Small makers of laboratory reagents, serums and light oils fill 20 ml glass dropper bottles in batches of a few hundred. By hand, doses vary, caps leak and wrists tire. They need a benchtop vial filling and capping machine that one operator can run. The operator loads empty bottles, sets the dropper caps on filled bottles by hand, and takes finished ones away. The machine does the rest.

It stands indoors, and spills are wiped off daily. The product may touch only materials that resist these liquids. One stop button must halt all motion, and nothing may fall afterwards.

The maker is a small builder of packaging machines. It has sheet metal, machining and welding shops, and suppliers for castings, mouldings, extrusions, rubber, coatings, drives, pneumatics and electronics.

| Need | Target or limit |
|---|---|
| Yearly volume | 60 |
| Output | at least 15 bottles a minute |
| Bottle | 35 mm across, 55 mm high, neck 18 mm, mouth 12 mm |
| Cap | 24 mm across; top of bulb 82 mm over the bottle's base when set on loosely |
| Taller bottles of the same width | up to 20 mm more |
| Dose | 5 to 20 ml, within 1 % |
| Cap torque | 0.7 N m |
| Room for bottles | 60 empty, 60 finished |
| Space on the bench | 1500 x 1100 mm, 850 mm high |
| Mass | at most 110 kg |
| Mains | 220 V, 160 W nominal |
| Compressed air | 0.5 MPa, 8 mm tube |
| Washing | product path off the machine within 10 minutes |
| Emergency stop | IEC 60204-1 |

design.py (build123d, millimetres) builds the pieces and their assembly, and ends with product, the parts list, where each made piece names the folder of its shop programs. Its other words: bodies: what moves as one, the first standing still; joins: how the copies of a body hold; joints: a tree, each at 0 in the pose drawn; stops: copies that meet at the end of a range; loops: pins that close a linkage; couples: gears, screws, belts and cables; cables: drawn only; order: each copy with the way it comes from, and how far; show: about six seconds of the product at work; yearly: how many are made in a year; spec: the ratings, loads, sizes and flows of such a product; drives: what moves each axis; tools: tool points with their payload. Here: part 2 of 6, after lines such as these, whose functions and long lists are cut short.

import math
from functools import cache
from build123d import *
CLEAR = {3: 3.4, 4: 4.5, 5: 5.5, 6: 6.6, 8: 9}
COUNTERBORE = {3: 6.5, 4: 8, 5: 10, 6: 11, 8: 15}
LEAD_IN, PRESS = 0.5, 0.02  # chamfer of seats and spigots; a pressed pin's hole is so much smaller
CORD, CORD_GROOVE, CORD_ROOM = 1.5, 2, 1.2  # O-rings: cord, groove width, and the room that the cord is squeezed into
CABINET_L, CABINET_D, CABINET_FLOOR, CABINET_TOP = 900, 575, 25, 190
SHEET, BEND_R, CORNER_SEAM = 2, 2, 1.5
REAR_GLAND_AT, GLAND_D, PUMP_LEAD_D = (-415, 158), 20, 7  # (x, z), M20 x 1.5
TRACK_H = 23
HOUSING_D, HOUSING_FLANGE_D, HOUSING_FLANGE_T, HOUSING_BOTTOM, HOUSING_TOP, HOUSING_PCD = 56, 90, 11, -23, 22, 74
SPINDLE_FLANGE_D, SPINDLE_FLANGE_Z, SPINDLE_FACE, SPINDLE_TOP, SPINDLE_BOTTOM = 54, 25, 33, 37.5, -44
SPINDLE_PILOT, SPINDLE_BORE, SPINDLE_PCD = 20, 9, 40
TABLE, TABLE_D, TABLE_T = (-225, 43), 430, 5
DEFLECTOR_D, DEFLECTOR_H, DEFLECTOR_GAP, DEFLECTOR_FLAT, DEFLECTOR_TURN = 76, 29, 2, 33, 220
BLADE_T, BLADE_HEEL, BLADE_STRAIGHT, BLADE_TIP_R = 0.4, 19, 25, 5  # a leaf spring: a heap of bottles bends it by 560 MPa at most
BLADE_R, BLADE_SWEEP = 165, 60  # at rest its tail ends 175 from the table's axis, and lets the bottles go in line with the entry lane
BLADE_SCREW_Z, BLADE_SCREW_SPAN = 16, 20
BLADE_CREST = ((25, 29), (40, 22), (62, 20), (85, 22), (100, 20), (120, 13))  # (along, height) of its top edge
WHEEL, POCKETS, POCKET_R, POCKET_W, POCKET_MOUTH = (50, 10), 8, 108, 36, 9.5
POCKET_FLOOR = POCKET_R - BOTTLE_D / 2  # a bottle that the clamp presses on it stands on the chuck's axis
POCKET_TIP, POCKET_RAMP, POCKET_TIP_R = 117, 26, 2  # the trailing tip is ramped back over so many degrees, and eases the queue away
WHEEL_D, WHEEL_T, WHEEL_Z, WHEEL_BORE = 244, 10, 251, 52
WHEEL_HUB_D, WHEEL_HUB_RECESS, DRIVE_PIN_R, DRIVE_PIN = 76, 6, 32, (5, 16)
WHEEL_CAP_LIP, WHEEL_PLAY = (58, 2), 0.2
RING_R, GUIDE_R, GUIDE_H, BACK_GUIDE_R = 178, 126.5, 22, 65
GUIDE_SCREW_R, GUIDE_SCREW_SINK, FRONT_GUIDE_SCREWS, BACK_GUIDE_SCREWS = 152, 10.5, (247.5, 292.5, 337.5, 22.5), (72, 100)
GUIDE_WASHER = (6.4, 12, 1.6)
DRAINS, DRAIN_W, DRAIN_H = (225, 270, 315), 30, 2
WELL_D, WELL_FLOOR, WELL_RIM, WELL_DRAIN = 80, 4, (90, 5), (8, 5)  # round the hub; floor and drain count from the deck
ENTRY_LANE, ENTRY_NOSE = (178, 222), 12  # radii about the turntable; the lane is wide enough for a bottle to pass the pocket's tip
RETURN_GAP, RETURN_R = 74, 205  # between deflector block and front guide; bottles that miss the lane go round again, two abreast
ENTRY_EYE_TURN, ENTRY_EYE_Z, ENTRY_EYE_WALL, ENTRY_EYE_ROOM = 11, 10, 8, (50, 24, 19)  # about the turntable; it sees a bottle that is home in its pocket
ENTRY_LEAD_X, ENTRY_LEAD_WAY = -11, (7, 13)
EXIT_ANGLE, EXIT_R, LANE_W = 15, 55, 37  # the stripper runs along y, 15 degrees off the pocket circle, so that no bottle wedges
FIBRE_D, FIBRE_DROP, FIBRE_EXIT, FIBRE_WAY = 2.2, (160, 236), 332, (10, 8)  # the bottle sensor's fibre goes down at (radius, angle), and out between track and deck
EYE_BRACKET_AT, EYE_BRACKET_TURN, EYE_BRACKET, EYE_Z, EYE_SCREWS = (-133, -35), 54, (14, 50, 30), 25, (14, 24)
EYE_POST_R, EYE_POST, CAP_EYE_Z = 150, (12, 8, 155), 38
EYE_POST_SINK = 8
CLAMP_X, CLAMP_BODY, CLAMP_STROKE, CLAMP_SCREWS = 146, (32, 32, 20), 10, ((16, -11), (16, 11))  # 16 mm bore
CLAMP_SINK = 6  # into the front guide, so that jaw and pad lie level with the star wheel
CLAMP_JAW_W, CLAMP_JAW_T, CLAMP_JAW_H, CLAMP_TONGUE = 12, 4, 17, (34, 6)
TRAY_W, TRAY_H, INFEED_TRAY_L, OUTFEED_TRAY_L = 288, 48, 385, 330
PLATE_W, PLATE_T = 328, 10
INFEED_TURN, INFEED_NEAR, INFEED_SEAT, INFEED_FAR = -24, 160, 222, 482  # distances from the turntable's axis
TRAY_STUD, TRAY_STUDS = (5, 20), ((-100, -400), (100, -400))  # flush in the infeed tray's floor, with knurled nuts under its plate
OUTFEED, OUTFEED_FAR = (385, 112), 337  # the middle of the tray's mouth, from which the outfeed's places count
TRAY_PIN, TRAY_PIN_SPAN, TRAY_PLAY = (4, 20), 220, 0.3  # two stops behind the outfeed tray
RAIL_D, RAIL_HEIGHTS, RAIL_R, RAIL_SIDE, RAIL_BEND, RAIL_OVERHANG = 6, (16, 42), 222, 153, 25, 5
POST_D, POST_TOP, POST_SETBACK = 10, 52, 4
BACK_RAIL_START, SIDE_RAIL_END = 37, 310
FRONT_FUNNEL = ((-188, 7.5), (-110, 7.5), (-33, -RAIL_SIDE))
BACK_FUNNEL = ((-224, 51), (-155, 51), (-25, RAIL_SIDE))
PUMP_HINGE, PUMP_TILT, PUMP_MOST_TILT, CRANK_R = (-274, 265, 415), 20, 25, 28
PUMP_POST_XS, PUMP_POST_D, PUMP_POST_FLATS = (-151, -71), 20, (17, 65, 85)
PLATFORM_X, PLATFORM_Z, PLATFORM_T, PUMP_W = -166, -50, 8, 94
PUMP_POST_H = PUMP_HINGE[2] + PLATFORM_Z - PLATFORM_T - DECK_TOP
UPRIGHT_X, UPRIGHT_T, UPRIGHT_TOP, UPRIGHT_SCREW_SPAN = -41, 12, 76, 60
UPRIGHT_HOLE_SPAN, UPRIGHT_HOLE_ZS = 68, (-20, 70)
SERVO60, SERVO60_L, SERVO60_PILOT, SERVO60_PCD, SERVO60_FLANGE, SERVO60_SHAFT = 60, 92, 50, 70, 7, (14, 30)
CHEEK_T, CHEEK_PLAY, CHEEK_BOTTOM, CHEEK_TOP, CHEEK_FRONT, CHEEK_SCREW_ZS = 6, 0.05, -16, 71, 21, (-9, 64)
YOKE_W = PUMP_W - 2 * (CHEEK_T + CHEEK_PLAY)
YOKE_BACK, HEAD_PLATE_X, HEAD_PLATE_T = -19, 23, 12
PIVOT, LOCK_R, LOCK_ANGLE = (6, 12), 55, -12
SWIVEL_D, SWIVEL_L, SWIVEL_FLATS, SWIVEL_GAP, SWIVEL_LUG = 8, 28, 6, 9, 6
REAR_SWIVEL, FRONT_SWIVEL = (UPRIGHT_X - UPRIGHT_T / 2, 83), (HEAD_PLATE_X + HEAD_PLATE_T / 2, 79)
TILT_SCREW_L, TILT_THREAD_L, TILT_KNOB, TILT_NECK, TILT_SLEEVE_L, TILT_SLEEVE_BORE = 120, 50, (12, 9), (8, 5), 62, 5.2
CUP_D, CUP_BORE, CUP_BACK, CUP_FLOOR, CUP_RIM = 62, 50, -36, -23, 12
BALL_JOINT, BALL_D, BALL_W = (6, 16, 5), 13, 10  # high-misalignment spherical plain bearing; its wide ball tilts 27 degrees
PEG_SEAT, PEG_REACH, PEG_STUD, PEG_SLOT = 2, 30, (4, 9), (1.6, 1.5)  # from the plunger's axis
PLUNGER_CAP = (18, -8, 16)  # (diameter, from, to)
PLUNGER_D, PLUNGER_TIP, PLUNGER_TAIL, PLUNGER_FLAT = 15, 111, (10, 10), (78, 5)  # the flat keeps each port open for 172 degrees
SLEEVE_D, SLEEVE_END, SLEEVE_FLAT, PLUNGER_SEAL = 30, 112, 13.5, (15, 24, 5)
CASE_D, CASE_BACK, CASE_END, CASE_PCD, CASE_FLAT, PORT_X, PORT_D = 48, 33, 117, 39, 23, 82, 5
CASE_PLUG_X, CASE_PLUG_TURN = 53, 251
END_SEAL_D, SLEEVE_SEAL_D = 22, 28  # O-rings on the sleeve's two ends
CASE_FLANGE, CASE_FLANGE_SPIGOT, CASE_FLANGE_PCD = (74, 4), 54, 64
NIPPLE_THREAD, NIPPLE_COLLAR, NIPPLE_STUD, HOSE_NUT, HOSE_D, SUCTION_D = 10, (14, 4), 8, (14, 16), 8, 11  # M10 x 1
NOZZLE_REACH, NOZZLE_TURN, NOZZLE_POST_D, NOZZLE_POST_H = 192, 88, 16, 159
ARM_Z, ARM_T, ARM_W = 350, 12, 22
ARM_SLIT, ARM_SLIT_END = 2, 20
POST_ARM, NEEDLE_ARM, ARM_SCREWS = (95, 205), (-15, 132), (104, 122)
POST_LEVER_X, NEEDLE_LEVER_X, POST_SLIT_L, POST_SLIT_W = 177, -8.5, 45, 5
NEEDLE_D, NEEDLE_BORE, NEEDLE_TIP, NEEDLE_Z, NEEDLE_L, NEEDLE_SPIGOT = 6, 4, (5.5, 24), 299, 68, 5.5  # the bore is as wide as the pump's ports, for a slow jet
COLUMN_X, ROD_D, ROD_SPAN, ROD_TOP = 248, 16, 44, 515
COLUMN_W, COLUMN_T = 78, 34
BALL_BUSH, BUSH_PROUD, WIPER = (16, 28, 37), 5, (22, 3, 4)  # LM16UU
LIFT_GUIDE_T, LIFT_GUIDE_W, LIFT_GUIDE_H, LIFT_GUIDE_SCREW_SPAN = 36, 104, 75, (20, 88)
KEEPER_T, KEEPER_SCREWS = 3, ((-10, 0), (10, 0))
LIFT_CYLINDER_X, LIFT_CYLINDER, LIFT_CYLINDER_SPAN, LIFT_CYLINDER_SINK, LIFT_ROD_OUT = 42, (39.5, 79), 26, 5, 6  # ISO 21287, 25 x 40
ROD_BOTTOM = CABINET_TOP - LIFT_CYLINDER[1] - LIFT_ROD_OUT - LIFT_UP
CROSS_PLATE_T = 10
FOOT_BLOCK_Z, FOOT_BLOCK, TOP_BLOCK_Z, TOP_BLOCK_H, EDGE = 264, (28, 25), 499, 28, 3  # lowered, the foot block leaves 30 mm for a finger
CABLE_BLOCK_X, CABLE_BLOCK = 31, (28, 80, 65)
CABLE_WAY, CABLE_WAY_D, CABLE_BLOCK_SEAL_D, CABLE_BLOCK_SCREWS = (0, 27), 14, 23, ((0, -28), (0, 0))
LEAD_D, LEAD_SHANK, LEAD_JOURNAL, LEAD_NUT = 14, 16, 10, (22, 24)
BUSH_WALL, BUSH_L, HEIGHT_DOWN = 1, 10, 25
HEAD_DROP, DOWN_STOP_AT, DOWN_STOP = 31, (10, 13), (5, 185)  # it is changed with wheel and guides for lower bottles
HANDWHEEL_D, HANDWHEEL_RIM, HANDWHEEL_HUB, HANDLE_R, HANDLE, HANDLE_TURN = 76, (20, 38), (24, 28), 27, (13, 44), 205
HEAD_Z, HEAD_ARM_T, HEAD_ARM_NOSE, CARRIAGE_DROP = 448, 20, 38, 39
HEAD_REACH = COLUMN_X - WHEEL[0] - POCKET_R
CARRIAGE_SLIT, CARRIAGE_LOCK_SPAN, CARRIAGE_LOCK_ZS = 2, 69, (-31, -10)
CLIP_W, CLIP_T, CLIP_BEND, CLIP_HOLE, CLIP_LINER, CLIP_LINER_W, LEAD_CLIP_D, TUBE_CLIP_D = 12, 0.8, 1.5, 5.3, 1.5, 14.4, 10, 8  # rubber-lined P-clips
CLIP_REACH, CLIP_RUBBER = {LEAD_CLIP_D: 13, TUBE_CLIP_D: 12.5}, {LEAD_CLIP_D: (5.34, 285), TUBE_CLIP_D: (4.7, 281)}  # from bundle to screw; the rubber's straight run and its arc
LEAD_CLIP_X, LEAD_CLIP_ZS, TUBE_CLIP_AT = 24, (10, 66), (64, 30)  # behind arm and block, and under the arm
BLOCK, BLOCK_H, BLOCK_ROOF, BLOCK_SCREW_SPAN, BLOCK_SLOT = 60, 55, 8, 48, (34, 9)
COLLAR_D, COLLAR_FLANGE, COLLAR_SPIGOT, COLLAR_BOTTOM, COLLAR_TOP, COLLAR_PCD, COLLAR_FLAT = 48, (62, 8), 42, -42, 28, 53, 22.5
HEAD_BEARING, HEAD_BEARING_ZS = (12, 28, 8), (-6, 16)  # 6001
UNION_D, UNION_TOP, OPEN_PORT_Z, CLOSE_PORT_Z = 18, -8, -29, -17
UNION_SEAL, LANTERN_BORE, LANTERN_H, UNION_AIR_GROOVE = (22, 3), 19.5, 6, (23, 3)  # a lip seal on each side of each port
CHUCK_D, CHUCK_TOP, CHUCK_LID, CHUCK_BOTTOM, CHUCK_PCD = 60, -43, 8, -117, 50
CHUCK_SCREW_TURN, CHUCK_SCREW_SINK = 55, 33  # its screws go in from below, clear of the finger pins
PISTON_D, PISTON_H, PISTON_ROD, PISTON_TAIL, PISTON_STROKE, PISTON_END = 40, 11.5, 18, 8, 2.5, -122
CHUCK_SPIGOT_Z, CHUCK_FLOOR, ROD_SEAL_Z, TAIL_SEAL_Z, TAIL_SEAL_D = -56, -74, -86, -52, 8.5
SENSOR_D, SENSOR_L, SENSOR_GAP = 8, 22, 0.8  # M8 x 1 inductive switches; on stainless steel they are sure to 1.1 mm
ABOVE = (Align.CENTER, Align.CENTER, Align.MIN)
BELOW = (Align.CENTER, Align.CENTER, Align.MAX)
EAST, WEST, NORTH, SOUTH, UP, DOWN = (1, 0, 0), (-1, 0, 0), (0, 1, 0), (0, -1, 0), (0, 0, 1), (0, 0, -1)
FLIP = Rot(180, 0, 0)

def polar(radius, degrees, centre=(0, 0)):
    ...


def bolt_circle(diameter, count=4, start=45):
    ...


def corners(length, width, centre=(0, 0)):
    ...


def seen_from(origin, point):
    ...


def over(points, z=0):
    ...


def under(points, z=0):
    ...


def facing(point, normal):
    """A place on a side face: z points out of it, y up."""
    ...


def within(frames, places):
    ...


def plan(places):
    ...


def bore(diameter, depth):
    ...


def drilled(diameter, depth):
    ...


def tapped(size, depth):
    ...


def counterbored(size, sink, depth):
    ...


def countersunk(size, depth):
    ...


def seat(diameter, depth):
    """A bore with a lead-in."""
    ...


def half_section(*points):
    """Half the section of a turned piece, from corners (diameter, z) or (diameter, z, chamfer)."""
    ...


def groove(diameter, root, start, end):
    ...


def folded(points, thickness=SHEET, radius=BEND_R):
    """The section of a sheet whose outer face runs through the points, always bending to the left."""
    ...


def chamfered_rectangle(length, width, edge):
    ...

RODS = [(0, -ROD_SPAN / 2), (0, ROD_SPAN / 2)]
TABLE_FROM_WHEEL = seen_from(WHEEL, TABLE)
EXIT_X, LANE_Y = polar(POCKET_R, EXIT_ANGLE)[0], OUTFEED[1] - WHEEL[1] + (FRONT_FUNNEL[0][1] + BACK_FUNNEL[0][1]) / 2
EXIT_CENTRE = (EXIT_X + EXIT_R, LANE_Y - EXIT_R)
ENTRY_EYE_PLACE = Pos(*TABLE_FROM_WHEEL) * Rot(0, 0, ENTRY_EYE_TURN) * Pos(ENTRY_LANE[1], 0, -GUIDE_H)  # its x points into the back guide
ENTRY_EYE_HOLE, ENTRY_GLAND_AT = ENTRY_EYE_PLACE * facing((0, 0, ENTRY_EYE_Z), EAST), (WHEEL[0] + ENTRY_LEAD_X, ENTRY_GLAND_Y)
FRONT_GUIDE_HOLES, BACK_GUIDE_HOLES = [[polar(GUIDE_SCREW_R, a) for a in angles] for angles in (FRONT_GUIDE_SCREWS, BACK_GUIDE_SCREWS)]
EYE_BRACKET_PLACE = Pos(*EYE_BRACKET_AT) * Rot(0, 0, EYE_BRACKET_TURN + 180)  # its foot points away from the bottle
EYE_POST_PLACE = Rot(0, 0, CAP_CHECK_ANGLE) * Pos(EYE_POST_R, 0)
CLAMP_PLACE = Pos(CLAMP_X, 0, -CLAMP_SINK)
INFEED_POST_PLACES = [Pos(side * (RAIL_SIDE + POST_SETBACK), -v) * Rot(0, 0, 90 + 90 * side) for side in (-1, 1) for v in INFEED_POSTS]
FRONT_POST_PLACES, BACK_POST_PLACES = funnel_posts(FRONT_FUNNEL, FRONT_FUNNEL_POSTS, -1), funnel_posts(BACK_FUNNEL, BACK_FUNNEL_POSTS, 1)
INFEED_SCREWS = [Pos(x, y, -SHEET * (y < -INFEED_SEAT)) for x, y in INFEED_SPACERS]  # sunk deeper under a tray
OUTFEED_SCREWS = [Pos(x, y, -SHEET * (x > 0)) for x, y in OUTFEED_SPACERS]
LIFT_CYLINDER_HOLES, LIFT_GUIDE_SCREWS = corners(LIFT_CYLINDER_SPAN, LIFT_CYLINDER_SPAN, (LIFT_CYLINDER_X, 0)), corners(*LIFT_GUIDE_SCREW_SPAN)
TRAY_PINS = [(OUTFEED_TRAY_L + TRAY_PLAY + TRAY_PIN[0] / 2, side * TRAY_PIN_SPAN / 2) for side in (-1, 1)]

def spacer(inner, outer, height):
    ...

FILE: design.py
def make_deflector_blade():
    """Leaves the block's flat and sweeps back toward the rim. It gives way to two bottles abreast, so that they cannot arch against the rail. Its origin is the middle of the flat."""
    with BuildPart() as blade:
        with BuildSketch():
            with Locations((0, BLADE_HEEL)):
                Rectangle(BLADE_T, BLADE_HEEL + BLADE_STRAIGHT, align=(Align.MIN, Align.MAX))
        extrude(amount=DEFLECTOR_H)
        revolve(blade.faces().sort_by(Axis.Y)[0], Axis((-BLADE_R, -BLADE_STRAIGHT, 0), DOWN), BLADE_SWEEP)
        with BuildSketch(Plane(Rot(0, 0, -BLADE_SWEEP / 5) * Plane.YZ.location)):
            with BuildLine():
                crest = [(-along, height) for along, height in BLADE_CREST]
                Spline(*crest, tangents=((-1, -0.6), (-1, -0.2)))
                Polyline(crest[-1], (-TABLE_D / 2, crest[-1][1]), (-TABLE_D / 2, 2 * DEFLECTOR_H), (crest[0][0], 2 * DEFLECTOR_H), crest[0])
            make_face()
        extrude(amount=BLADE_R, both=True, mode=Mode.SUBTRACT)
        fillet(blade.faces().sort_by(Axis.Y)[0].edges().sort_by(SortBy.LENGTH)[:2], BLADE_TIP_R)
        with Locations(facing((BLADE_T, 0, BLADE_SCREW_Z), EAST)):
            bore(CLEAR[5], BLADE_T)
            with Locations((-BLADE_SCREW_SPAN / 2, 0), (BLADE_SCREW_SPAN / 2, 0)):
                bore(CLEAR[3], BLADE_T)
    return blade.part


# ---------------------------------------------------------------- Star wheel, track and guides

WHEEL_HUB_H = WHEEL_Z - CABINET_TOP - SPINDLE_FACE
HUB_SCREW_GRIP = 13


def make_track():
    """The bottles slide on it; the turntable takes a bite out of its left side. A rim keeps spills out of the hub's well, which drains to the back."""
    with BuildPart() as track:
        with BuildSketch():
            Circle(RING_R)
            with Locations(TABLE_FROM_WHEEL):
                Circle(TABLE_D / 2 + 1, mode=Mode.SUBTRACT)
        extrude(amount=-TRACK_H)
        Cylinder(WELL_RIM[0] / 2, WELL_RIM[1], align=ABOVE)
        bore(HOUSING_D + 0.1, TRACK_H)  # centres on the bearing housing
        with Locations((0, 0, WELL_RIM[1])):
            bore(WELL_D, WELL_RIM[1] + TRACK_H - WELL_FLOOR)
        with BuildSketch(Plane.XY.offset(-TRACK_H)):
            with Locations((0, (RING_R + WELL_D) / 2)):
                SlotCenterToCenter(RING_R, WELL_DRAIN[0], rotation=90)
        extrude(amount=WELL_DRAIN[1], mode=Mode.SUBTRACT)
        with BuildSketch(Plane.XY.offset(-TRACK_H)):  # the fibre's way, which also drains its shaft
            SlotArc(Edge.make_line(polar(*FIBRE_DROP), polar(RING_R + FIBRE_WAY[0], FIBRE_EXIT)), FIBRE_WAY[0])
        extrude(amount=FIBRE_WAY[1], mode=Mode.SUBTRACT)
        with Locations(*FRONT_GUIDE_HOLES, *BACK_GUIDE_HOLES):
            bore(CLEAR[6] + 0.4, TRACK_H)
        with Locations(polar(*FIBRE_DROP)):
            bore(CLEAR[8], TRACK_H)
    return track.part


def make_front_guide():
    """Keeps the bottles in their pockets from the entry round the front to the exit; its top is z = 0."""
    wall, far = EXIT_X + LANE_W / 2, 2 * RING_R
    with BuildPart() as guide:
        with BuildSketch() as outline:
            Circle(RING_R + 10)
            Polygon((0, 0), (wall, 0), (wall, EXIT_CENTRE[1]), (far, EXIT_CENTRE[1]), (far, far), (-far, far), polar(far, 170), align=None, mode=Mode.SUBTRACT)
            with Locations(EXIT_CENTRE):
                Circle(EXIT_R - LANE_W / 2)
            with Locations(TABLE_FROM_WHEEL):
                Circle(ENTRY_LANE[0])
            Circle(RING_R, mode=Mode.INTERSECT)
            Circle(GUIDE_R, mode=Mode.SUBTRACT)
            with Locations(Vector(*TABLE_FROM_WHEEL) * (1 - (DEFLECTOR_D / 2 + RETURN_GAP + RETURN_R) / math.dist(TABLE, WHEEL))):
                Circle(RETURN_R, mode=Mode.INTERSECT)
            fillet([corner for corner in outline.vertices() if GUIDE_R / 4 < corner.Y < GUIDE_R and Vector(corner).length > RING_R - 10], 3)
            fillet(outline.vertices().sort_by_distance((*polar(GUIDE_R, 145), 0))[0], ENTRY_NOSE)
        extrude(amount=-GUIDE_H)
        with BuildSketch(Plane.XY.offset(-GUIDE_H)):  # drains, and room over the turntable
            with Locations(TABLE_FROM_WHEEL):
                Circle(TABLE_D / 2 + 2)
            with Locations(*[Rot(0, 0, a) * Pos(GUIDE_SCREW_R, 0) for a in DRAINS]):
                Rectangle(2 * (RING_R - GUIDE_R), DRAIN_W)
        extrude(amount=DRAIN_H, mode=Mode.SUBTRACT)
        with Locations(*FRONT_GUIDE_HOLES):
            bore(CLEAR[6], GUIDE_H)
            bore(GUIDE_WASHER[1] + 1, GUIDE_SCREW_SINK)
        with Locations(polar(*FIBRE_DROP)):
            bore(CLEAR[8], GUIDE_H)
        with Locations(*within(CLAMP_PLACE, over(CLAMP_SCREWS)), *within(EYE_BRACKET_PLACE, over([(x, 0) for x in EYE_SCREWS]))):
            tapped(4, 12)
        with Locations(CLAMP_PLACE):  # the clamp's seat, and its jaw's slideway
            Box(RING_R / 2, CLAMP_BODY[1] + 0.4, CLAMP_SINK, align=ABOVE, mode=Mode.SUBTRACT)
            Box(RING_R / 2, CLAMP_JAW_W + 0.1, CLAMP_TONGUE[1] + 0.1, align=BELOW, mode=Mode.SUBTRACT)
        with BuildSketch():  # seat of the sensor post
            with Locations(EYE_POST_PLACE):
                SlotCenterToCenter(EYE_POST[0], EYE_POST[1] + 0.1, rotation=90)
        extrude(amount=-EYE_POST_SINK, mode=Mode.SUBTRACT)
        with Locations(EYE_POST_PLACE * Pos(0, 0, -GUIDE_H) * FLIP):
            counterbored(4, 7, GUIDE_H)
    return guide.part


def make_back_guide():
    """Strips the bottles out of the wheel, is the outer wall of the entry lane, and houses the entry sensor; its top is z = 0."""
    wall, (room_l, room_w, room_h) = EXIT_X - LANE_W / 2, ENTRY_EYE_ROOM
    room = ENTRY_EYE_PLACE * Pos(ENTRY_EYE_WALL + room_l / 2, 0)
    with BuildPart() as guide:
        with BuildSketch() as outline:
            Circle(RING_R)
            Circle(BACK_GUIDE_R, mode=Mode.SUBTRACT)
            Polygon((-RING_R, 0), (wall, 0), (wall, EXIT_CENTRE[1]), (RING_R, EXIT_CENTRE[1]), (RING_R, 2 * RING_R), (-RING_R, 2 * RING_R), align=None, mode=Mode.INTERSECT)
            with Locations(EXIT_CENTRE):
                Circle(EXIT_R + LANE_W / 2, mode=Mode.SUBTRACT)
            with Locations(TABLE_FROM_WHEEL):
                Circle(ENTRY_LANE[1], mode=Mode.SUBTRACT)
            fillet(outline.vertices().sort_by_distance((wall, EXIT_CENTRE[1], 0))[1:], 1.5)
        extrude(amount=-GUIDE_H)
        with Locations(*BACK_GUIDE_HOLES):
            bore(CLEAR[6], GUIDE_H)
            bore(GUIDE_WASHER[1] + 1, GUIDE_SCREW_SINK)
        with BuildSketch(Plane(room)):
            RectangleRounded(room_l, room_w, 4)
        extrude(amount=room_h, mode=Mode.SUBTRACT)
        with Locations((ENTRY_LEAD_X, room.position.Y, -GUIDE_H)):  # the way of the sensor's lead
            Box(ENTRY_LEAD_WAY[0], RING_R, ENTRY_LEAD_WAY[1], align=(Align.CENTER, Align.MIN, Align.MIN), mode=Mode.SUBTRACT)
        with Locations(ENTRY_EYE_HOLE * Pos(0, 0, ENTRY_EYE_WALL)):
            bore(SENSOR_D, ENTRY_EYE_WALL + 1)  # M8 x 1
    return guide.part


def make_clamp_jaw():
    """Its tongue slides in the front guide under the cylinder, and keeps the capping torque off the piston rod. It lies flat here: x outward from its face, y up from the guide."""
    length, depth = CLAMP_TONGUE
    with BuildPart() as jaw:
        with BuildSketch() as outline:
            Polygon((0, -depth), (length, -depth), (length, -0.1), (CLAMP_JAW_T, -0.1), (CLAMP_JAW_T, CLAMP_JAW_H), (0, CLAMP_JAW_H), align=None)
            fillet(outline.vertices().sort_by_distance((CLAMP_JAW_T, 0, 0))[0], 2.5)
        extrude(amount=CLAMP_JAW_W / 2, both=True)
        with Locations(facing((0, CLAMP_BODY[2] / 2, 0), WEST)):
            bore(CLEAR[4], CLAMP_JAW_T)
    return jaw.part


def make_star_wheel():
    with BuildPart() as wheel:
        with BuildSketch() as outline:
            Circle(WHEEL_D / 2)
            with PolarLocations(POCKET_FLOOR + POCKET_W, POCKETS):
                SlotOverall(2 * POCKET_W, POCKET_W, mode=Mode.SUBTRACT)
            with PolarLocations(0, POCKETS):
                Polygon((POCKET_TIP, 0), (POCKET_TIP, -POCKET_W / 2), polar(WHEEL_D / 2, -POCKET_RAMP), polar(WHEEL_D, -POCKET_RAMP), (WHEEL_D, 0), align=None, mode=Mode.SUBTRACT)
            for corner, radius in (((WHEEL_D / 2, POCKET_W / 2), POCKET_MOUTH), ((POCKET_TIP, -POCKET_W / 2), POCKET_TIP_R)):
                fillet([outline.vertices().sort_by_distance((Rot(0, 0, 360 * k / POCKETS) * Pos(*corner)).position)[0] for k in range(POCKETS)], radius)
        extrude(amount=WHEEL_T)
        with Locations((0, 0, WHEEL_T)):
            bore(WHEEL_BORE + 0.2, WHEEL_T)
            with Locations((DRIVE_PIN_R, 0)):
                bore(DRIVE_PIN[0] + 0.1, WHEEL_T)
    return wheel.part


def make_wheel_hub():
    floor, socket = WHEEL_HUB_H - WHEEL_HUB_RECESS, SPINDLE_TOP - SPINDLE_FACE + 0.5
    with BuildPart() as hub:
        revolve(half_section(
            (8, socket), (SPINDLE_PILOT, socket), (SPINDLE_PILOT, 0, LEAD_IN), (WHEEL_HUB_D, 0, LEAD_IN), (WHEEL_HUB_D, WHEEL_HUB_H, LEAD_IN),
            (WHEEL_BORE, WHEEL_HUB_H, LEAD_IN), (WHEEL_BORE, floor), (8, floor)), Axis.Z)  # M8 through the middle
        with Locations(*over(bolt_circle(SPINDLE_PCD), floor)):
            counterbored(5, floor - HUB_SCREW_GRIP, floor)
        with Locations((DRIVE_PIN_R, 0, WHEEL_HUB_H)):
            drilled(DRIVE_PIN[0] - PRESS, DRIVE_PIN[1] / 2 + 2)
    return hub.part


def make_wheel_cap():
    """A cup that seats in the hub and centres the star wheel; its lip keeps the acrylic down without squeezing it."""
    outer, inner, lip, top = WHEEL_BORE - 0.06, WHEEL_BORE - 4, WHEEL_T + WHEEL_PLAY, WHEEL_T + WHEEL_CAP_LIP[1]
    with BuildPart() as cap:
        revolve(half_section(
            (CLEAR[8], -WHEEL_HUB_RECESS), (outer, -WHEEL_HUB_RECESS, LEAD_IN), (outer, lip), (WHEEL_CAP_LIP[0], lip), (WHEEL_CAP_LIP[0], top, 1),
            (inner, top, 1), (inner, 0), (CLEAR[8], 0)), Axis.Z)
    return cap.part


def make_sensor_bracket():
    width, height, foot = EYE_BRACKET
    with BuildPart() as bracket:
        extrude(Plane.XZ * folded([(0, height), (0, 0), (foot, 0)]), amount=width / 2, both=True)
        with BuildSketch(Plane.YZ):
            with Locations((0, (height + EYE_Z - 7) / 2)):
                SlotCenterToCenter(height - EYE_Z - 7, 6.4, rotation=90)
        extrude(amount=SHEET, mode=Mode.SUBTRACT)
        with Locations(*over([(x, 0) for x in EYE_SCREWS], SHEET)):
            bore(CLEAR[4], SHEET)
    return bracket.part


def make_sensor_post():
    width, thickness, height = EYE_POST
    with BuildPart() as post:
        with Locations((0, 0, -EYE_POST_SINK)):
            Box(thickness, width, height + EYE_POST_SINK, align=ABOVE)
        with BuildSketch(Plane.YZ):
            with Locations((0, 0.4 * height)):
                SlotCenterToCenter(0.4 * height, 6.4, rotation=90)
        extrude(amount=thickness, both=True, mode=Mode.SUBTRACT)
        with Locations(*under([(0, 0)], -EYE_POST_SINK)):
            tapped(4, 12)
    return post.part


# ---------------------------------------------------------------- Trays and fences


def tray(length):
    """Open at y = 0, closed at y = -length."""
    outer_r = BEND_R + SHEET
    with BuildPart() as pan:
        extrude(Plane.XZ * folded([(-TRAY_W / 2, TRAY_H), (-TRAY_W / 2, 0), (TRAY_W / 2, 0), (TRAY_W / 2, TRAY_H)]), amount=length - outer_r, dir=SOUTH)
        extrude(Plane.YZ * folded([(-length, TRAY_H), (-length, 0), (2 * outer_r - length, 0)]), amount=TRAY_W / 2 - outer_r, both=True)
        with Locations((0, SHEET / 2 - length, outer_r + SHEET)):  # the end wall closes the corners
            Box(TRAY_W - 2 * SHEET + 2, SHEET, TRAY_H - outer_r - SHEET, align=ABOVE)
    return pan.part


def make_infeed_tray():
    with BuildPart() as pan:
        add(tray(INFEED_TRAY_L))
        with Locations(*over([(x, y + INFEED_SEAT) for x, y in TRAY_STUDS], SHEET)):
            bore(TRAY_STUD[0], SHEET)  # clinch studs
    return pan.part


def make_outfeed_tray():
    return tray(OUTFEED_TRAY_L)


def tray_seat():
    """The recess in which a tray lies flush with the track; it runs from y = 0 toward -y."""
    with BuildSketch() as recess:
        Rectangle(TRAY_W + 1, INFEED_TRAY_L, align=(Align.CENTER, Align.MAX))
        with Locations((-TRAY_W / 2 + 2, -2.5), (TRAY_W / 2 - 2, -2.5)):
            Circle(4)  # reliefs for the tray's corners
    return recess.sketch


def make_infeed_plate():
    """Its origin is the turntable's axis, its top z = 0."""
    with BuildPart() as plate:
        with BuildSketch():
            with Locations((0, -INFEED_NEAR)):
                RectangleRounded(PLATE_W, INFEED_FAR - INFEED_NEAR, 3, align=(Align.CENTER, Align.MAX))
            Circle(TABLE_D / 2 + 1, mode=Mode.SUBTRACT)
        extrude(amount=-PLATE_T)
        extrude(Pos(0, TRAY_PLAY - INFEED_SEAT) * tray_seat(), amount=-SHEET, mode=Mode.SUBTRACT)
        with Locations(*plan(INFEED_POST_PLACES), *TRAY_STUDS):
            bore(CLEAR[5], PLATE_T)
        with Locations(*INFEED_SCREWS):
            countersunk(5, PLATE_T)
    return plate.part


def make_outfeed_plate():
    """Its origin is the middle of the tray's mouth, its top z = 0."""
    margin = PLATE_W / 2 - RAIL_SIDE
    (_, front), (front_bend, _), (front_corner, _) = FRONT_FUNNEL
    (start, back), (back_bend, _), (back_corner, _) = BACK_FUNNEL
    with BuildPart() as plate:
        with BuildSketch() as outline:
            Polygon((start - 2 * margin, front - margin), (front_bend - 7, front - margin), (front_corner - 7, -PLATE_W / 2), (OUTFEED_FAR, -PLATE_W / 2),
                    (OUTFEED_FAR, PLATE_W / 2), (back_corner - 4, PLATE_W / 2), (back_bend - 4, back + margin), (start - 2 * margin, back + margin), align=None)
            fillet(outline.vertices().filter_by_position(Axis.X, start, 0), 12)
            fillet(outline.vertices().group_by(Axis.X)[-1], 3)
            with Locations(seen_from(OUTFEED, WHEEL)):
                Circle(RING_R + 0.5, mode=Mode.SUBTRACT)
        extrude(amount=-PLATE_T)
        extrude(Pos(-TRAY_PLAY, 0) * Rot(0, 0, 90) * tray_seat(), amount=-SHEET, mode=Mode.SUBTRACT)
        with Locations(*plan(FRONT_POST_PLACES + BACK_POST_PLACES)):
            bore(CLEAR[5], PLATE_T)
        with Locations(*OUTFEED_SCREWS):
            countersunk(5, PLATE_T)
        with Locations(*over(TRAY_PINS, -SHEET)):
            seat(TRAY_PIN[0] - PRESS, PLATE_T)
    return plate.part


@cache
def post(height):
    with BuildPart() as pillar:
        Cylinder(POST_D / 2, height - POST_D / 2, align=ABOVE)
        with Locations((0, 0, height - POST_D / 2)):
            Sphere(POST_D / 2, arc_size1=0, align=ABOVE)
        with BuildSketch(Plane.XZ):  # notches in which the rails are welded
            with Locations(*[(POST_SETBACK + RAIL_D / 2, height - POST_TOP + z) for z in RAIL_HEIGHTS]):
                SlotCenterToCenter(RAIL_D, RAIL_D + 0.1)
        extrude(amount=POST_D, both=True, mode=Mode.SUBTRACT)
        with Locations(FLIP):
            tapped(5, 9.5)
    return pillar.part


def make_long_post():
    return post(TRACK_H + POST_TOP)


def make_short_post():
    return post(POST_TOP)


def table_rail_path(side, end_angle):
    """Up one side of the infeed tray and on round the turntable, to the angle at which it ends."""
    turn = math.degrees(math.asin((RAIL_SIDE + RAIL_BEND) / (RAIL_R + RAIL_BEND)))
    mouth = (RAIL_R + RAIL_BEND) * math.cos(math.radians(turn))
    with BuildLine() as path:
        straight = Line((side * RAIL_SIDE, -INFEED_FAR), (side * RAIL_SIDE, -mouth))
        flare = JernArc(straight @ 1, straight % 1, RAIL_BEND, -side * (90 - turn))
        JernArc(flare @ 1, flare % 1, RAIL_R, end_angle - (270 + INFEED_TURN + side * turn))
    return Wire(path.edges())


def outfeed_rail_path(funnel):
    with BuildLine() as path:
        FilletPolyline(*funnel, (OUTFEED_FAR + RAIL_OVERHANG, funnel[-1][1]), radius=RAIL_BEND)
    return Wire(path.edges())


RAIL_PATHS = {
    "Back rail": table_rail_path(-1, BACK_RAIL_START),
    "Side rail": table_rail_path(1, SIDE_RAIL_END),
    "Outfeed front rail": outfeed_rail_path(FRONT_FUNNEL),
    "Outfeed back rail": outfeed_rail_path(BACK_FUNNEL),
}


@cache
def rail(name):
    path = RAIL_PATHS[name]
    with BuildPart() as rod:
        with BuildSketch(Plane(path @ 0, z_dir=path % 0)):
            Circle(RAIL_D / 2)
        sweep(path=path)
    return rod.part


def make_back_rail():
    return rail("Back rail")


def make_side_rail():
    return rail("Side rail")


def make_outfeed_front_rail():
    return rail("Outfeed front rail")


def make_outfeed_back_rail():
    return rail("Outfeed back rail")


# ---------------------------------------------------------------- Pump

UPRIGHT_BACK = UPRIGHT_X - UPRIGHT_T
UPRIGHT_SCREWS = [(UPRIGHT_X - UPRIGHT_T / 2, side * UPRIGHT_SCREW_SPAN / 2) for side in (-1, 1)]
FIXED_CHEEK_SCREWS = [(side * (PUMP_W - CHEEK_T) / 2, z) for side in (-1, 1) for z in CHEEK_SCREW_ZS]
TILT_CHEEK_SCREWS = [(side * (YOKE_W - CHEEK_T) / 2, z) for side in (-1, 1) for z in CHEEK_SCREW_ZS]
LOCK_AT = polar(LOCK_R, 90 - LOCK_ANGLE)
CUP_SCREW_Z = (CUP_BACK + CUP_FLOOR) / 2
HEAD_FACE = HEAD_PLATE_X + HEAD_PLATE_T

CASE_PLUG = facing((*polar(CASE_D / 2, CASE_PLUG_TURN), CASE_PLUG_X), (*polar(1, CASE_PLUG_TURN), 0))


@cache
def make_pump_post():
    across, start, end = PUMP_POST_FLATS
    with BuildPart() as pillar:
        revolve(half_section((0, 0), (PUMP_POST_D, 0, LEAD_IN), (PUMP_POST_D, PUMP_POST_H, LEAD_IN), (0, PUMP_POST_H)), Axis.Z)
        with Locations(FLIP, (0, 0, PUMP_POST_H)):
            tapped(8, 16)
        with Locations(*[facing((side * across / 2, 0, (start + end) / 2), (side, 0, 0)) for side in (-1, 1)]):
            Box(PUMP_POST_D, end - start, PUMP_POST_D, align=ABOVE, mode=Mode.SUBTRACT)  # spanner flats
    return pillar.part


def make_pump_platform():
    with BuildPart() as platform:
        with BuildSketch():
            with Locations(((PLATFORM_X + UPRIGHT_X) / 2, 0)):
                add(chamfered_rectangle(UPRIGHT_X - PLATFORM_X, PUMP_W, 2))
        extrude(amount=-PLATFORM_T)
        with Locations(*[(x, 0) for x in PUMP_POST_XS]):
            countersunk(8, PLATFORM_T)
        with Locations(*UPRIGHT_SCREWS):
            bore(CLEAR[5], PLATFORM_T)
    return platform.part


def lugged_plate(width, bottom, top, swivel_z):
    """The outline of a plate with a forked lug on top for a swivel of the tilt screw."""
    with BuildSketch() as outline:
        with Locations((0, bottom)):
            Rectangle(width, top - bottom, align=(Align.CENTER, Align.MIN))
            Rectangle(SWIVEL_L, swivel_z + SWIVEL_LUG - bottom, align=(Align.CENTER, Align.MIN))
        with Locations((0, swivel_z - SWIVEL_D)):
            Rectangle(SWIVEL_GAP, 2 * SWIVEL_D, align=(Align.CENTER, Align.MIN), mode=Mode.SUBTRACT)
        fillet(outline.vertices().filter_by_position(Axis.Y, bottom + 1, swivel_z + SWIVEL_LUG + 1), 2.5)
    return outline.sketch


def make_pump_upright():
    """Lies flat here: x across, y up, its motor side at z = 0."""
    with BuildPart() as upright:
        extrude(lugged_plate(PUMP_W, PLATFORM_Z, UPRIGHT_TOP, REAR_SWIVEL[1]), amount=UPRIGHT_T)
        with Locations(*under([(0, CRANK_R)])):
            seat(SERVO60_PILOT, UPRIGHT_T)
            with Locations(*bolt_circle(SERVO60_PCD)):
                bore(5, UPRIGHT_T)  # M5
        with Locations(*under(FIXED_CHEEK_SCREWS)):
            bore(CLEAR[3], UPRIGHT_T)
        with Locations(*under([(side * UPRIGHT_HOLE_SPAN / 2, z) for side in (-1, 1) for z in UPRIGHT_HOLE_ZS])):
            bore(4, UPRIGHT_T)  # M4, spare
        with Locations(*[facing((y, PLATFORM_Z, UPRIGHT_T / 2), SOUTH) for _, y in UPRIGHT_SCREWS]):
            tapped(5, 14)
        with Locations(facing((SWIVEL_L / 2, REAR_SWIVEL[1], UPRIGHT_T / 2), EAST)):
            bore(SWIVEL_D, SWIVEL_L)
    return upright.part


def make_head_plate():
    """Lies flat here: x across, y up, its crank side at z = 0."""
    with BuildPart() as plate:
        extrude(lugged_plate(YOKE_W, CHEEK_BOTTOM, CHEEK_TOP, FRONT_SWIVEL[1]), amount=HEAD_PLATE_T)
        with Locations((0, CRANK_R, HEAD_PLATE_T)):
            seat(CASE_FLANGE_SPIGOT, HEAD_PLATE_T)
            with Locations(*bolt_circle(CASE_FLANGE_PCD)):
                bore(4, HEAD_PLATE_T)  # M4
        with Locations(*over(TILT_CHEEK_SCREWS, HEAD_PLATE_T)):
            bore(CLEAR[3], HEAD_PLATE_T)
        with Locations(facing((SWIVEL_L / 2, FRONT_SWIVEL[1], HEAD_PLATE_T / 2), EAST)):
            bore(SWIVEL_D, SWIVEL_L)
    return plate.part


@cache
def make_fixed_cheek():
    with BuildPart() as cheek:
        with BuildSketch() as outline:
            with Locations((UPRIGHT_X, CHEEK_BOTTOM)):
                Rectangle(CHEEK_FRONT - UPRIGHT_X, CHEEK_TOP - CHEEK_BOTTOM, align=Align.MIN)
            fillet(outline.vertices().group_by(Axis.X)[-1], 5)
            SlotArc(Edge.make_circle(LOCK_R, start_angle=90 - LOCK_ANGLE - PUMP_MOST_TILT, end_angle=90 - LOCK_ANGLE), CLEAR[5], mode=Mode.SUBTRACT)
        extrude(amount=CHEEK_T / 2, both=True)
        with Locations((0, 0, CHEEK_T / 2)):
            bore(PIVOT[0] + 0.03, CHEEK_T)
        with Locations(*[facing((UPRIGHT_X, z, 0), WEST) for z in CHEEK_SCREW_ZS]):
            tapped(3, 10)
    return cheek.part


@cache
def make_tilt_cheek():
    with BuildPart() as cheek:
        with BuildSketch() as outline:
            with Locations((YOKE_BACK, CHEEK_BOTTOM)):
                Rectangle(HEAD_PLATE_X - YOKE_BACK, CHEEK_TOP - CHEEK_BOTTOM, align=Align.MIN)
            fillet(outline.vertices().group_by(Axis.X)[0], 8)
        extrude(amount=CHEEK_T / 2, both=True)
        with Locations((0, 0, CHEEK_T / 2)):
            bore(PIVOT[0] - PRESS, CHEEK_T)
            with Locations(LOCK_AT):
                bore(5, CHEEK_T)  # M5
        with Locations(*[facing((HEAD_PLATE_X, z, 0), EAST) for z in CHEEK_SCREW_ZS]):
            tapped(3, 10)
    return cheek.part


def swivel(hole):
    """A cross pin that the tilt screw passes along x."""
    diameter = SWIVEL_D - 0.05
    with BuildPart() as pin:
        revolve(half_section((0, -SWIVEL_L / 2), (diameter, -SWIVEL_L / 2, LEAD_IN), (diameter, SWIVEL_L / 2, LEAD_IN), (0, SWIVEL_L / 2)), Axis.Z)
        with Locations(*[facing((side * SWIVEL_FLATS / 2, 0, 0), (side, 0, 0)) for side in (-1, 1)]):
            Box(SWIVEL_D, SWIVEL_GAP - 0.6, SWIVEL_D, align=ABOVE, mode=Mode.SUBTRACT)
        with Locations(facing((SWIVEL_FLATS / 2, 0, 0), EAST)):
            bore(hole, SWIVEL_FLATS)
    return pin.part


def make_swivel_nut():
    return swivel(5)  # M5


def make_swivel_eye():
    return swivel(5.1)


def make_tilt_sleeve():
    """Holds the tilt screw in its swivel."""
    return spacer(TILT_SLEEVE_BORE, TILT_NECK[0], TILT_SLEEVE_L)


def make_crank_cup():
    with BuildPart() as cup:
        revolve(half_section((SERVO60_SHAFT[0], CUP_BACK, LEAD_IN), (CUP_D, CUP_BACK, 1), (CUP_D, CUP_RIM, 1), (CUP_BORE, CUP_RIM, 1), (CUP_BORE, CUP_FLOOR), (SERVO60_SHAFT[0], CUP_FLOOR)), Axis.Z)
        with Locations(facing((CUP_D / 2, 0, 0), EAST)):
            bore(BALL_JOINT[1] - 2 * PRESS, CUP_D / 2)
        with Locations(facing((-CUP_D / 2, 0, CUP_SCREW_Z), WEST)):
            bore(5, CUP_D / 2)  # M5
            bore(CLEAR[5], 12)
    return cup.part


def make_drive_peg():
    """Screws into the plunger's cap through the ball, in which it slides; its shoulder is z = 0."""
    diameter, length, (stud, stud_l) = BALL_JOINT[0] - 0.03, PEG_REACH - PEG_SEAT, PEG_STUD
    with BuildPart() as peg:
        revolve(half_section((0, -stud_l), (stud, -stud_l, 0.4), *groove(stud, 3, -1.5, 0)[:3], (diameter, 0, 0.3), (diameter, length, LEAD_IN), (0, length)), Axis.Z)
        with Locations((0, 0, length)):
            Box(2 * diameter, *PEG_SLOT, align=BELOW, mode=Mode.SUBTRACT)
    return peg.part


def make_plunger_cap():
    (diameter, back, front), (socket, depth) = PLUNGER_CAP, PLUNGER_TAIL
    with BuildPart() as cap:
        revolve(half_section((0, back), (diameter, back, 1), (diameter, front, 1), (socket, front, LEAD_IN), (socket, front - depth - 0.5), (0, front - depth - 0.5)), Axis.Z)
        with Locations(facing((diameter / 2, 0, 0), EAST)):
            bore(PEG_STUD[0], diameter)  # M4
            bore(BALL_JOINT[0], diameter / 2 - PEG_SEAT)
    return cap.part


CASE_FLANGE_FACE = HEAD_FACE + CASE_FLANGE[1]


def make_case_flange():
    """Closes the case, and holds the plunger's seal and the O-ring on the sleeve's rear end. With its four screws and the peg out, all wetted parts come off forward, to be washed."""
    spigot, diameter, floor = CASE_FLANGE_SPIGOT - 0.04, CASE_FLANGE[0], CASE_BACK - PLUNGER_SEAL[2]
    with BuildPart() as flange:
        revolve(half_section(
            (PLUNGER_D + 2, HEAD_PLATE_X), (spigot, HEAD_PLATE_X, LEAD_IN), (spigot, HEAD_FACE), (diameter, HEAD_FACE), (diameter, CASE_FLANGE_FACE, LEAD_IN),
            (CASE_D, CASE_FLANGE_FACE, LEAD_IN), (CASE_D, CASE_BACK), (SLEEVE_SEAL_D, CASE_BACK), (SLEEVE_SEAL_D, CASE_BACK - CORD_ROOM),
            (PLUNGER_SEAL[1], CASE_BACK - CORD_ROOM, LEAD_IN), (PLUNGER_SEAL[1], floor), (PLUNGER_D + 2, floor)), Axis.Z)
        with Locations(*over(bolt_circle(CASE_PCD), CASE_BACK), *over(bolt_circle(CASE_FLANGE_PCD), CASE_FLANGE_FACE)):
            bore(CLEAR[4], HEAD_PLATE_T)
    return flange.part


def make_pump_case():
    """Holds the ceramic sleeve; the ports lie along x."""
    outer, inner = CASE_D - 0.04, SLEEVE_D + 0.05
    with BuildPart() as case:
        revolve(half_section(
            (inner, CASE_BACK, LEAD_IN), (outer, CASE_BACK, LEAD_IN), (outer, CASE_FLANGE_FACE + 0.5), (CASE_D, CASE_FLANGE_FACE + 1), (CASE_D, CASE_END), (0, CASE_END), (0, SLEEVE_END + CORD_ROOM),
            (END_SEAL_D, SLEEVE_END + CORD_ROOM), (END_SEAL_D, SLEEVE_END), (inner, SLEEVE_END)), Axis.Z)
        fillet(case.edges().filter_by(GeomType.CIRCLE).sort_by(Axis.Z)[-1], 4)
        with Locations(*[facing((side * CASE_FLAT, 0, PORT_X), (side, 0, 0)) for side in (-1, 1)]):
            Cylinder(NIPPLE_COLLAR[0] / 2 + 1, CASE_D, align=ABOVE, mode=Mode.SUBTRACT)  # spot faces
            bore(NIPPLE_THREAD, CASE_FLAT - 5)  # M10 x 1
        with Locations(*under(bolt_circle(CASE_PCD), CASE_BACK)):
            tapped(4, 8)
        with Locations(CASE_PLUG):
            bore(4, CASE_D / 2)  # M4
    return case.part


NIPPLE_REACH = CASE_FLAT - SLEEVE_FLAT
PORT_SEAL_D = 7
NUT_TOP = NIPPLE_COLLAR[1] + HOSE_NUT[1]


def port_stud():
    """The end of a nipple that screws into the case. Its nose clocks the sleeve; only its O-ring presses on the ceramic."""
    nose, end = NIPPLE_THREAD - 1.3, 0.15 - NIPPLE_REACH
    return ((PORT_D - 1, -NIPPLE_REACH + CORD_ROOM), (PORT_SEAL_D, -NIPPLE_REACH + CORD_ROOM), (PORT_SEAL_D, end), (nose, end), (nose, -NIPPLE_STUD),
            (NIPPLE_THREAD, -NIPPLE_STUD + 0.65), *groove(NIPPLE_THREAD, nose, -2, 0)[:3])


def hose_stud(passage):
    """The end of a nipple whose nut grips a hose of 8 x 5."""
    collar, height = NIPPLE_COLLAR
    return ((collar, 0), (collar, height), *groove(NIPPLE_THREAD, NIPPLE_THREAD - 1.3, height, height + 2)[1:], (NIPPLE_THREAD, height + 7, 0.6),
            (6, height + 7), (6, NUT_TOP - 4), (5.2, NUT_TOP - 2), (passage, NUT_TOP - 2))


def spanner_flats():
    with Locations(*[facing((side * 6, 0, NIPPLE_COLLAR[1] / 2), (side, 0, 0)) for side in (-1, 1)]):
        Box(NIPPLE_COLLAR[0], NIPPLE_COLLAR[1], 2, align=ABOVE, mode=Mode.SUBTRACT)


def make_outlet_nipple():
    with BuildPart() as nipple:
        revolve(half_section(*port_stud(), *hose_stud(PORT_D - 1)), Axis.Z)
        spanner_flats()
    return nipple.part


def make_inlet_barb():
    collar, height = NIPPLE_COLLAR
    with BuildPart() as barb:
        revolve(half_section(*port_stud(), (collar, 0), (collar, height), *groove(8.5, 7, height, height + 6)[1:], (8.5, height + 7), (6.5, NUT_TOP - 2), (PORT_D - 1, NUT_TOP - 2)), Axis.Z)
        spanner_flats()
    return barb.part


@cache
def make_hose_nut():
    diameter, height = HOSE_NUT
    with BuildPart() as nut:
        revolve(half_section((NIPPLE_THREAD, 0), (diameter, 0, LEAD_IN), (diameter, height, 2), (HOSE_D + 0.2, height), (HOSE_D + 0.2, 11), (NIPPLE_THREAD - 1, 11), (NIPPLE_THREAD - 1, 9), (NIPPLE_THREAD, 9)), Axis.Z)
    return nut.part


# ---------------------------------------------------------------- Nozzle stand

NEEDLE_SOCKET = NEEDLE_Z + NEEDLE_L - ARM_Z - ARM_T


def make_needle():
    tip, tip_l = NEEDLE_TIP
    with BuildPart() as needle:
        revolve(half_section((NEEDLE_BORE, 0), (tip, 0, 0.3), (tip, tip_l), (NEEDLE_D, tip_l + 1), (NEEDLE_D, NEEDLE_L - NEEDLE_SOCKET - 1),
                             (NEEDLE_SPIGOT, NEEDLE_L - NEEDLE_SOCKET - 0.3), (NEEDLE_SPIGOT, NEEDLE_L, 0.3), (NEEDLE_BORE, NEEDLE_L)), Axis.Z)
    return needle.part


def make_nozzle_nipple():
    with BuildPart() as nipple:
        revolve(half_section((NEEDLE_BORE, NEEDLE_SOCKET), (NEEDLE_SPIGOT + 0.04, NEEDLE_SOCKET), (NEEDLE_SPIGOT + 0.04, 0, 0.3), *hose_stud(NEEDLE_BORE)), Axis.Z)
        spanner_flats()
    return nipple.part


def make_nozzle_post():
    with BuildPart() as pillar:
        revolve(half_section((0, 0), (NOZZLE_POST_D, 0, LEAD_IN), (NOZZLE_POST_D, NOZZLE_POST_H, 1), (0, NOZZLE_POST_H)), Axis.Z)
        with Locations(FLIP):
            tapped(8, 16)
    return pillar.part


def lever_hole(x):
    with Locations(facing((x, ARM_W / 2, ARM_T / 2), NORTH)):
        bore(5, ARM_W)  # M5 beyond the slit
        bore(CLEAR[5], ARM_W / 2)


def make_post_arm():
    with BuildPart() as arm:
        with BuildSketch():
            with Locations((sum(POST_ARM) / 2, 0)):
                add(chamfered_rectangle(POST_ARM[1] - POST_ARM[0], ARM_W, 3))
            with Locations((NOZZLE_REACH - POST_SLIT_L / 2, 0)):
                SlotCenterToCenter(POST_SLIT_L, POST_SLIT_W, mode=Mode.SUBTRACT)
        extrude(amount=ARM_T)
        with Locations((NOZZLE_REACH, 0, ARM_T)):
            bore(NOZZLE_POST_D + 0.03, ARM_T)
        with Locations(*over([(x, 0) for x in ARM_SCREWS], ARM_T)):
            bore(5, ARM_T)  # M5
        lever_hole(POST_LEVER_X)
    return arm.part


def make_needle_arm():
    with BuildPart() as arm:
        with BuildSketch():
            with Locations((sum(NEEDLE_ARM) / 2, 0)):
                add(chamfered_rectangle(NEEDLE_ARM[1] - NEEDLE_ARM[0], ARM_W, 3))
            with Locations((ARM_SLIT_END, 0)):  # on past the bore, so that the jaws spring
                Rectangle(ARM_SLIT_END - NEEDLE_ARM[0], ARM_SLIT, align=(Align.MAX, Align.CENTER), mode=Mode.SUBTRACT)
        extrude(amount=ARM_T)
        with Locations((0, 0, ARM_T)):
            bore(NEEDLE_D + 0.03, ARM_T)
            bore(COUNTERBORE[6], 3)  # room for the nipple's weld
        with BuildSketch(Plane.XY.offset(ARM_T)):  # a sunk slot sets the reach
            with Locations((sum(ARM_SCREWS) / 2 - 2, 0)):
                SlotCenterToCenter(ARM_SCREWS[1] - ARM_SCREWS[0] + 8, COUNTERBORE[5])
        extrude(amount=-5.5, mode=Mode.SUBTRACT)
        with BuildSketch():
            with Locations((sum(ARM_SCREWS) / 2 - 2, 0)):
                SlotCenterToCenter(ARM_SCREWS[1] - ARM_SCREWS[0] + 8, CLEAR[5])
        extrude(amount=ARM_T, mode=Mode.SUBTRACT)
        lever_hole(NEEDLE_LEVER_X)
    return arm.part


# ---------------------------------------------------------------- Lift and column

LIFT_GUIDE_BOTTOM, LIFT_SCREW_GRIP = CABINET_TOP - LIFT_GUIDE_H, 51
FOOT_BLOCK_TOP, TOP_BLOCK_TOP = FOOT_BLOCK_Z + FOOT_BLOCK[1], TOP_BLOCK_Z + TOP_BLOCK_H
HANDWHEEL_Z = TOP_BLOCK_TOP + BUSH_WALL
CARRIAGE_BOTTOM = HEAD_Z - CARRIAGE_DROP
HEIGHT_UP = TOP_BLOCK_Z - HEAD_Z - HEAD_ARM_T
LEAD_BASE = FOOT_BLOCK_TOP + BUSH_WALL  # the lead screw's origin
LEAD_STOP, LEAD_SHOULDER, LEAD_TOP = [z - LEAD_BASE for z in (CARRIAGE_BOTTOM - HEIGHT_DOWN, TOP_BLOCK_Z - BUSH_WALL - 0.2, HANDWHEEL_Z + HANDWHEEL_HUB[1])]
HANDWHEEL_SCREW_Z = 10


def make_lift_guide():
    """Hangs under the deck with four ball bushes; the upper two stand proud, and centre it there. Its top is z = 0."""
    with BuildPart() as guide:
        extrude(chamfered_rectangle(LIFT_GUIDE_T, LIFT_GUIDE_W, 2), amount=-LIFT_GUIDE_H)
        with Locations(*RODS):
            seat(BALL_BUSH[1], LIFT_GUIDE_H)
        with Locations(*under(LIFT_GUIDE_SCREWS, -LIFT_GUIDE_H)):
            counterbored(6, LIFT_GUIDE_H - LIFT_SCREW_GRIP, LIFT_GUIDE_H)
        with Locations(*under(KEEPER_SCREWS, -LIFT_GUIDE_H)):
            tapped(4, 9)
    return guide.part


def make_cable_block():
    """Stands behind the rods, and holds the gland of the head's cables above the wet deck."""
    thickness, width, height = CABLE_BLOCK
    with BuildPart() as block:
        extrude(chamfered_rectangle(thickness, width, 1), amount=height)
        with Locations((*CABLE_WAY, height)):
            bore(GLAND_D - 1.5, height)
            bore(GLAND_D, 12)  # M20 x 1.5
        with Locations(*under([CABLE_WAY])):
            bore(CABLE_BLOCK_SEAL_D, CORD_ROOM)
        with Locations(*under(CABLE_BLOCK_SCREWS)):
            tapped(6, 14)
    return block.part


def make_bush_spacer():
    return spacer(BALL_BUSH[1] - 4, BALL_BUSH[1] - 0.2, LIFT_GUIDE_H + BUSH_PROUD - 2 * BALL_BUSH[2])


def make_bush_keeper():
    """Keeps the bushes in from below."""
    with BuildPart() as keeper:
        with BuildSketch():
            RectangleRounded(LIFT_GUIDE_T - 2, COLUMN_W - 2, 3)
            with Locations(*RODS):
                Circle(ROD_D / 2 + 0.4, mode=Mode.SUBTRACT)
        extrude(amount=KEEPER_T)
        with Locations(*over(KEEPER_SCREWS, KEEPER_T)):
            countersunk(4, KEEPER_T)
    return keeper.part


@cache
def make_lift_rod():
    length = ROD_TOP - ROD_BOTTOM
    with BuildPart() as rod:
        revolve(half_section((0, 0), (ROD_D, 0, 1), (ROD_D, length, 1), (0, length)), Axis.Z)
        with Locations(FLIP, (0, 0, length)):
            tapped(6, 13)
    return rod.part


def make_cross_plate():
    """Ties the rods to the lift cylinder."""
    with BuildPart() as plate:
        with BuildSketch() as outline:
            Polygon((-12, -COLUMN_W / 2 + 5), (12, -COLUMN_W / 2 + 5), (LIFT_CYLINDER_X + 11, -8), (LIFT_CYLINDER_X + 11, 8), (12, COLUMN_W / 2 - 5), (-12, COLUMN_W / 2 - 5), align=None)
            fillet(outline.vertices(), 6)
        extrude(amount=-CROSS_PLATE_T)
        with Locations(*RODS):
            bore(CLEAR[6], CROSS_PLATE_T)
        with Locations((LIFT_CYLINDER_X, 0)):
            bore(CLEAR[6] + 0.9, CROSS_PLATE_T)
    return plate.part


def make_foot_block():
    thickness, height = FOOT_BLOCK
    with BuildPart() as block:
        extrude(chamfered_rectangle(thickness, COLUMN_W, EDGE), amount=height)
        with Locations(*over(RODS, height)):
            seat(ROD_D + 0.03, height)
        with Locations((0, 0, height)):
            seat(LEAD_JOURNAL + 2 * BUSH_WALL, height)
        with Locations((*DOWN_STOP_AT, height)):
            bore(CLEAR[5], height)  # steadies the down stop
        with Locations(*[facing((-thickness / 2, y, height / 2), WEST) for _, y in RODS]):
            bore(5, thickness / 2)  # M5
    return block.part


def make_top_block():
    with BuildPart() as block:
        extrude(chamfered_rectangle(COLUMN_T, COLUMN_W, EDGE), amount=TOP_BLOCK_H)
        with Locations(*under(RODS)):
            seat(ROD_D + 0.03, ROD_TOP - TOP_BLOCK_Z)
        with Locations(FLIP):
            seat(LEAD_JOURNAL + 2 * BUSH_WALL, TOP_BLOCK_H)
        with Locations(*over(RODS, TOP_BLOCK_H)):
            counterbored(6, 6.5, TOP_BLOCK_H)
    return block.part


def make_lead_screw():
    """The plain shank under the thread is the carriage's lower stop."""
    journal = LEAD_JOURNAL - 0.04
    with BuildPart() as screw:
        revolve(half_section(
            (0, -BUSH_L - 2), (journal, -BUSH_L - 2, LEAD_IN), (journal, 0), (LEAD_SHANK, 0, LEAD_IN), (LEAD_SHANK, LEAD_STOP),
            *groove(LEAD_D, 11, LEAD_STOP, LEAD_STOP + 4.15)[1:], (LEAD_D, LEAD_SHOULDER, 1.2), (journal, LEAD_SHOULDER), (journal, LEAD_TOP, LEAD_IN), (0, LEAD_TOP)), Axis.Z)
        with Locations((0, 0, LEAD_TOP)):
            tapped(5, 10)
        with Locations(facing((LEAD_JOURNAL / 2, 0, HANDWHEEL_Z + HANDWHEEL_SCREW_Z - LEAD_BASE), EAST)):
            Box(LEAD_JOURNAL, 8, 1, align=BELOW, mode=Mode.SUBTRACT)  # flat for the handwheel's set screw
    return screw.part


def make_lead_nut():
    diameter, height = LEAD_NUT
    with BuildPart() as nut:
        revolve(half_section((LEAD_D, 0), (diameter - 0.04, 0, LEAD_IN), (diameter - 0.04, height, LEAD_IN), (LEAD_D, height)), Axis.Z)
        with Locations(facing((diameter / 2, 0, height / 2), EAST)):
            Box(diameter, 6.4, 1, align=BELOW, mode=Mode.SUBTRACT)  # notch for its set screw
    return nut.part


# ---------------------------------------------------------------- Capping head

BLOCK_TOP = HEAD_ARM_T + BLOCK_H
HEAD_CLIP_Z = HEAD_BEARING_ZS[1] + HEAD_BEARING[2]
CHUCK_FACE = CHUCK_TOP - CHUCK_LID
PISTON_TOP = CHUCK_SPIGOT_Z - PISTON_STROKE
PISTON_SEAL_Z, LID_SEAL_Z = PISTON_TOP - PISTON_H / 2, (CHUCK_SPIGOT_Z + CHUCK_FACE) / 2
CARRIAGE_LOCKS = [facing((HEAD_REACH + COLUMN_T / 2, side * CARRIAGE_LOCK_SPAN / 2, z), EAST) for side in (-1, 1) for z in CARRIAGE_LOCK_ZS]
LEAD_CLIPS = [facing((LEAD_CLIP_X, depth / 2, z), NORTH) for depth, z in zip((COLUMN_W, BLOCK), LEAD_CLIP_ZS)]
TUBE_CLIP = Pos(*TUBE_CLIP_AT) * Rot(0, 180, 0)
CLIP_SCREWS = [*within(LEAD_CLIPS, [Pos(CLIP_REACH[LEAD_CLIP_D], 0)]), TUBE_CLIP * Pos(CLIP_REACH[TUBE_CLIP_D], 0)]
CHUCK_SCREWS = corners(*polar(CHUCK_PCD, CHUCK_SCREW_TURN))
COLLAR_PORTS = [facing((-COLLAR_FLAT, 0, CLOSE_PORT_Z), WEST), facing((COLLAR_FLAT, 0, OPEN_PORT_Z), EAST)]
UNION_PORT_ZS = (OPEN_PORT_Z, CLOSE_PORT_Z)
UNION_FLOOR, UNION_ROOF = OPEN_PORT_Z - LANTERN_H / 2 - UNION_SEAL[1], CLOSE_PORT_Z + LANTERN_H / 2 + UNION_SEAL[1] + 0.2
FINGER_SIDES = [Rot(0, 0, 0), Rot(0, 0, 180)]


def make_carriage():
    """The head's arm and the slit carriage on the rods, in one piece; its origin is on the spindle's axis."""
    back = HEAD_REACH + COLUMN_T / 2
    with BuildPart() as carriage:
        with BuildSketch():
            with Locations(((back - HEAD_ARM_NOSE) / 2, 0)):
                add(chamfered_rectangle(back + HEAD_ARM_NOSE, COLUMN_W, 1))
        extrude(amount=HEAD_ARM_T)
        extrude(carriage.faces().sort_by(Axis.Z)[0], amount=CARRIAGE_DROP)
        with Locations((back - COLUMN_T, 0, 0)):
            Box(2 * back, 2 * COLUMN_W, CARRIAGE_DROP, align=(Align.MAX, Align.CENTER, Align.MAX), mode=Mode.SUBTRACT)
        with Locations((HEAD_REACH, 0, -CARRIAGE_DROP)):
            with Locations(*under(RODS)):
                seat(ROD_D + 0.05, CARRIAGE_DROP + HEAD_ARM_T)
            with Locations(*under([DOWN_STOP_AT])):
                tapped(DOWN_STOP[0], 16)
            with Locations(FLIP):
                seat(*LEAD_NUT)
                bore(LEAD_D + 5, CARRIAGE_DROP + HEAD_ARM_T)
            with Locations(*[(0, 1.5 * y) for _, y in RODS]):
                Box(CARRIAGE_SLIT, ROD_SPAN / 2, CARRIAGE_DROP + HEAD_ARM_T, align=ABOVE, mode=Mode.SUBTRACT)
        with Locations(*CARRIAGE_LOCKS):
            bore(4, COLUMN_T)  # M4 beyond the slit
            bore(CLEAR[4], COLUMN_T / 2)
        with Locations(facing((back, 0, LEAD_NUT[1] / 2 - CARRIAGE_DROP), EAST)):
            bore(5, COLUMN_T / 2)  # M5
        with Locations(FLIP):
            seat(COLLAR_SPIGOT, HEAD_ARM_T)
        with Locations(*over(bolt_circle(COLLAR_PCD, start=0), HEAD_ARM_T)):
            counterbored(4, 7, HEAD_ARM_T)
        with Locations(*over(corners(BLOCK_SCREW_SPAN, BLOCK_SCREW_SPAN), HEAD_ARM_T)):
            tapped(4, 12)
        with Locations(CLIP_SCREWS[0], CLIP_SCREWS[2]):
            tapped(5, 8)
    return carriage.part
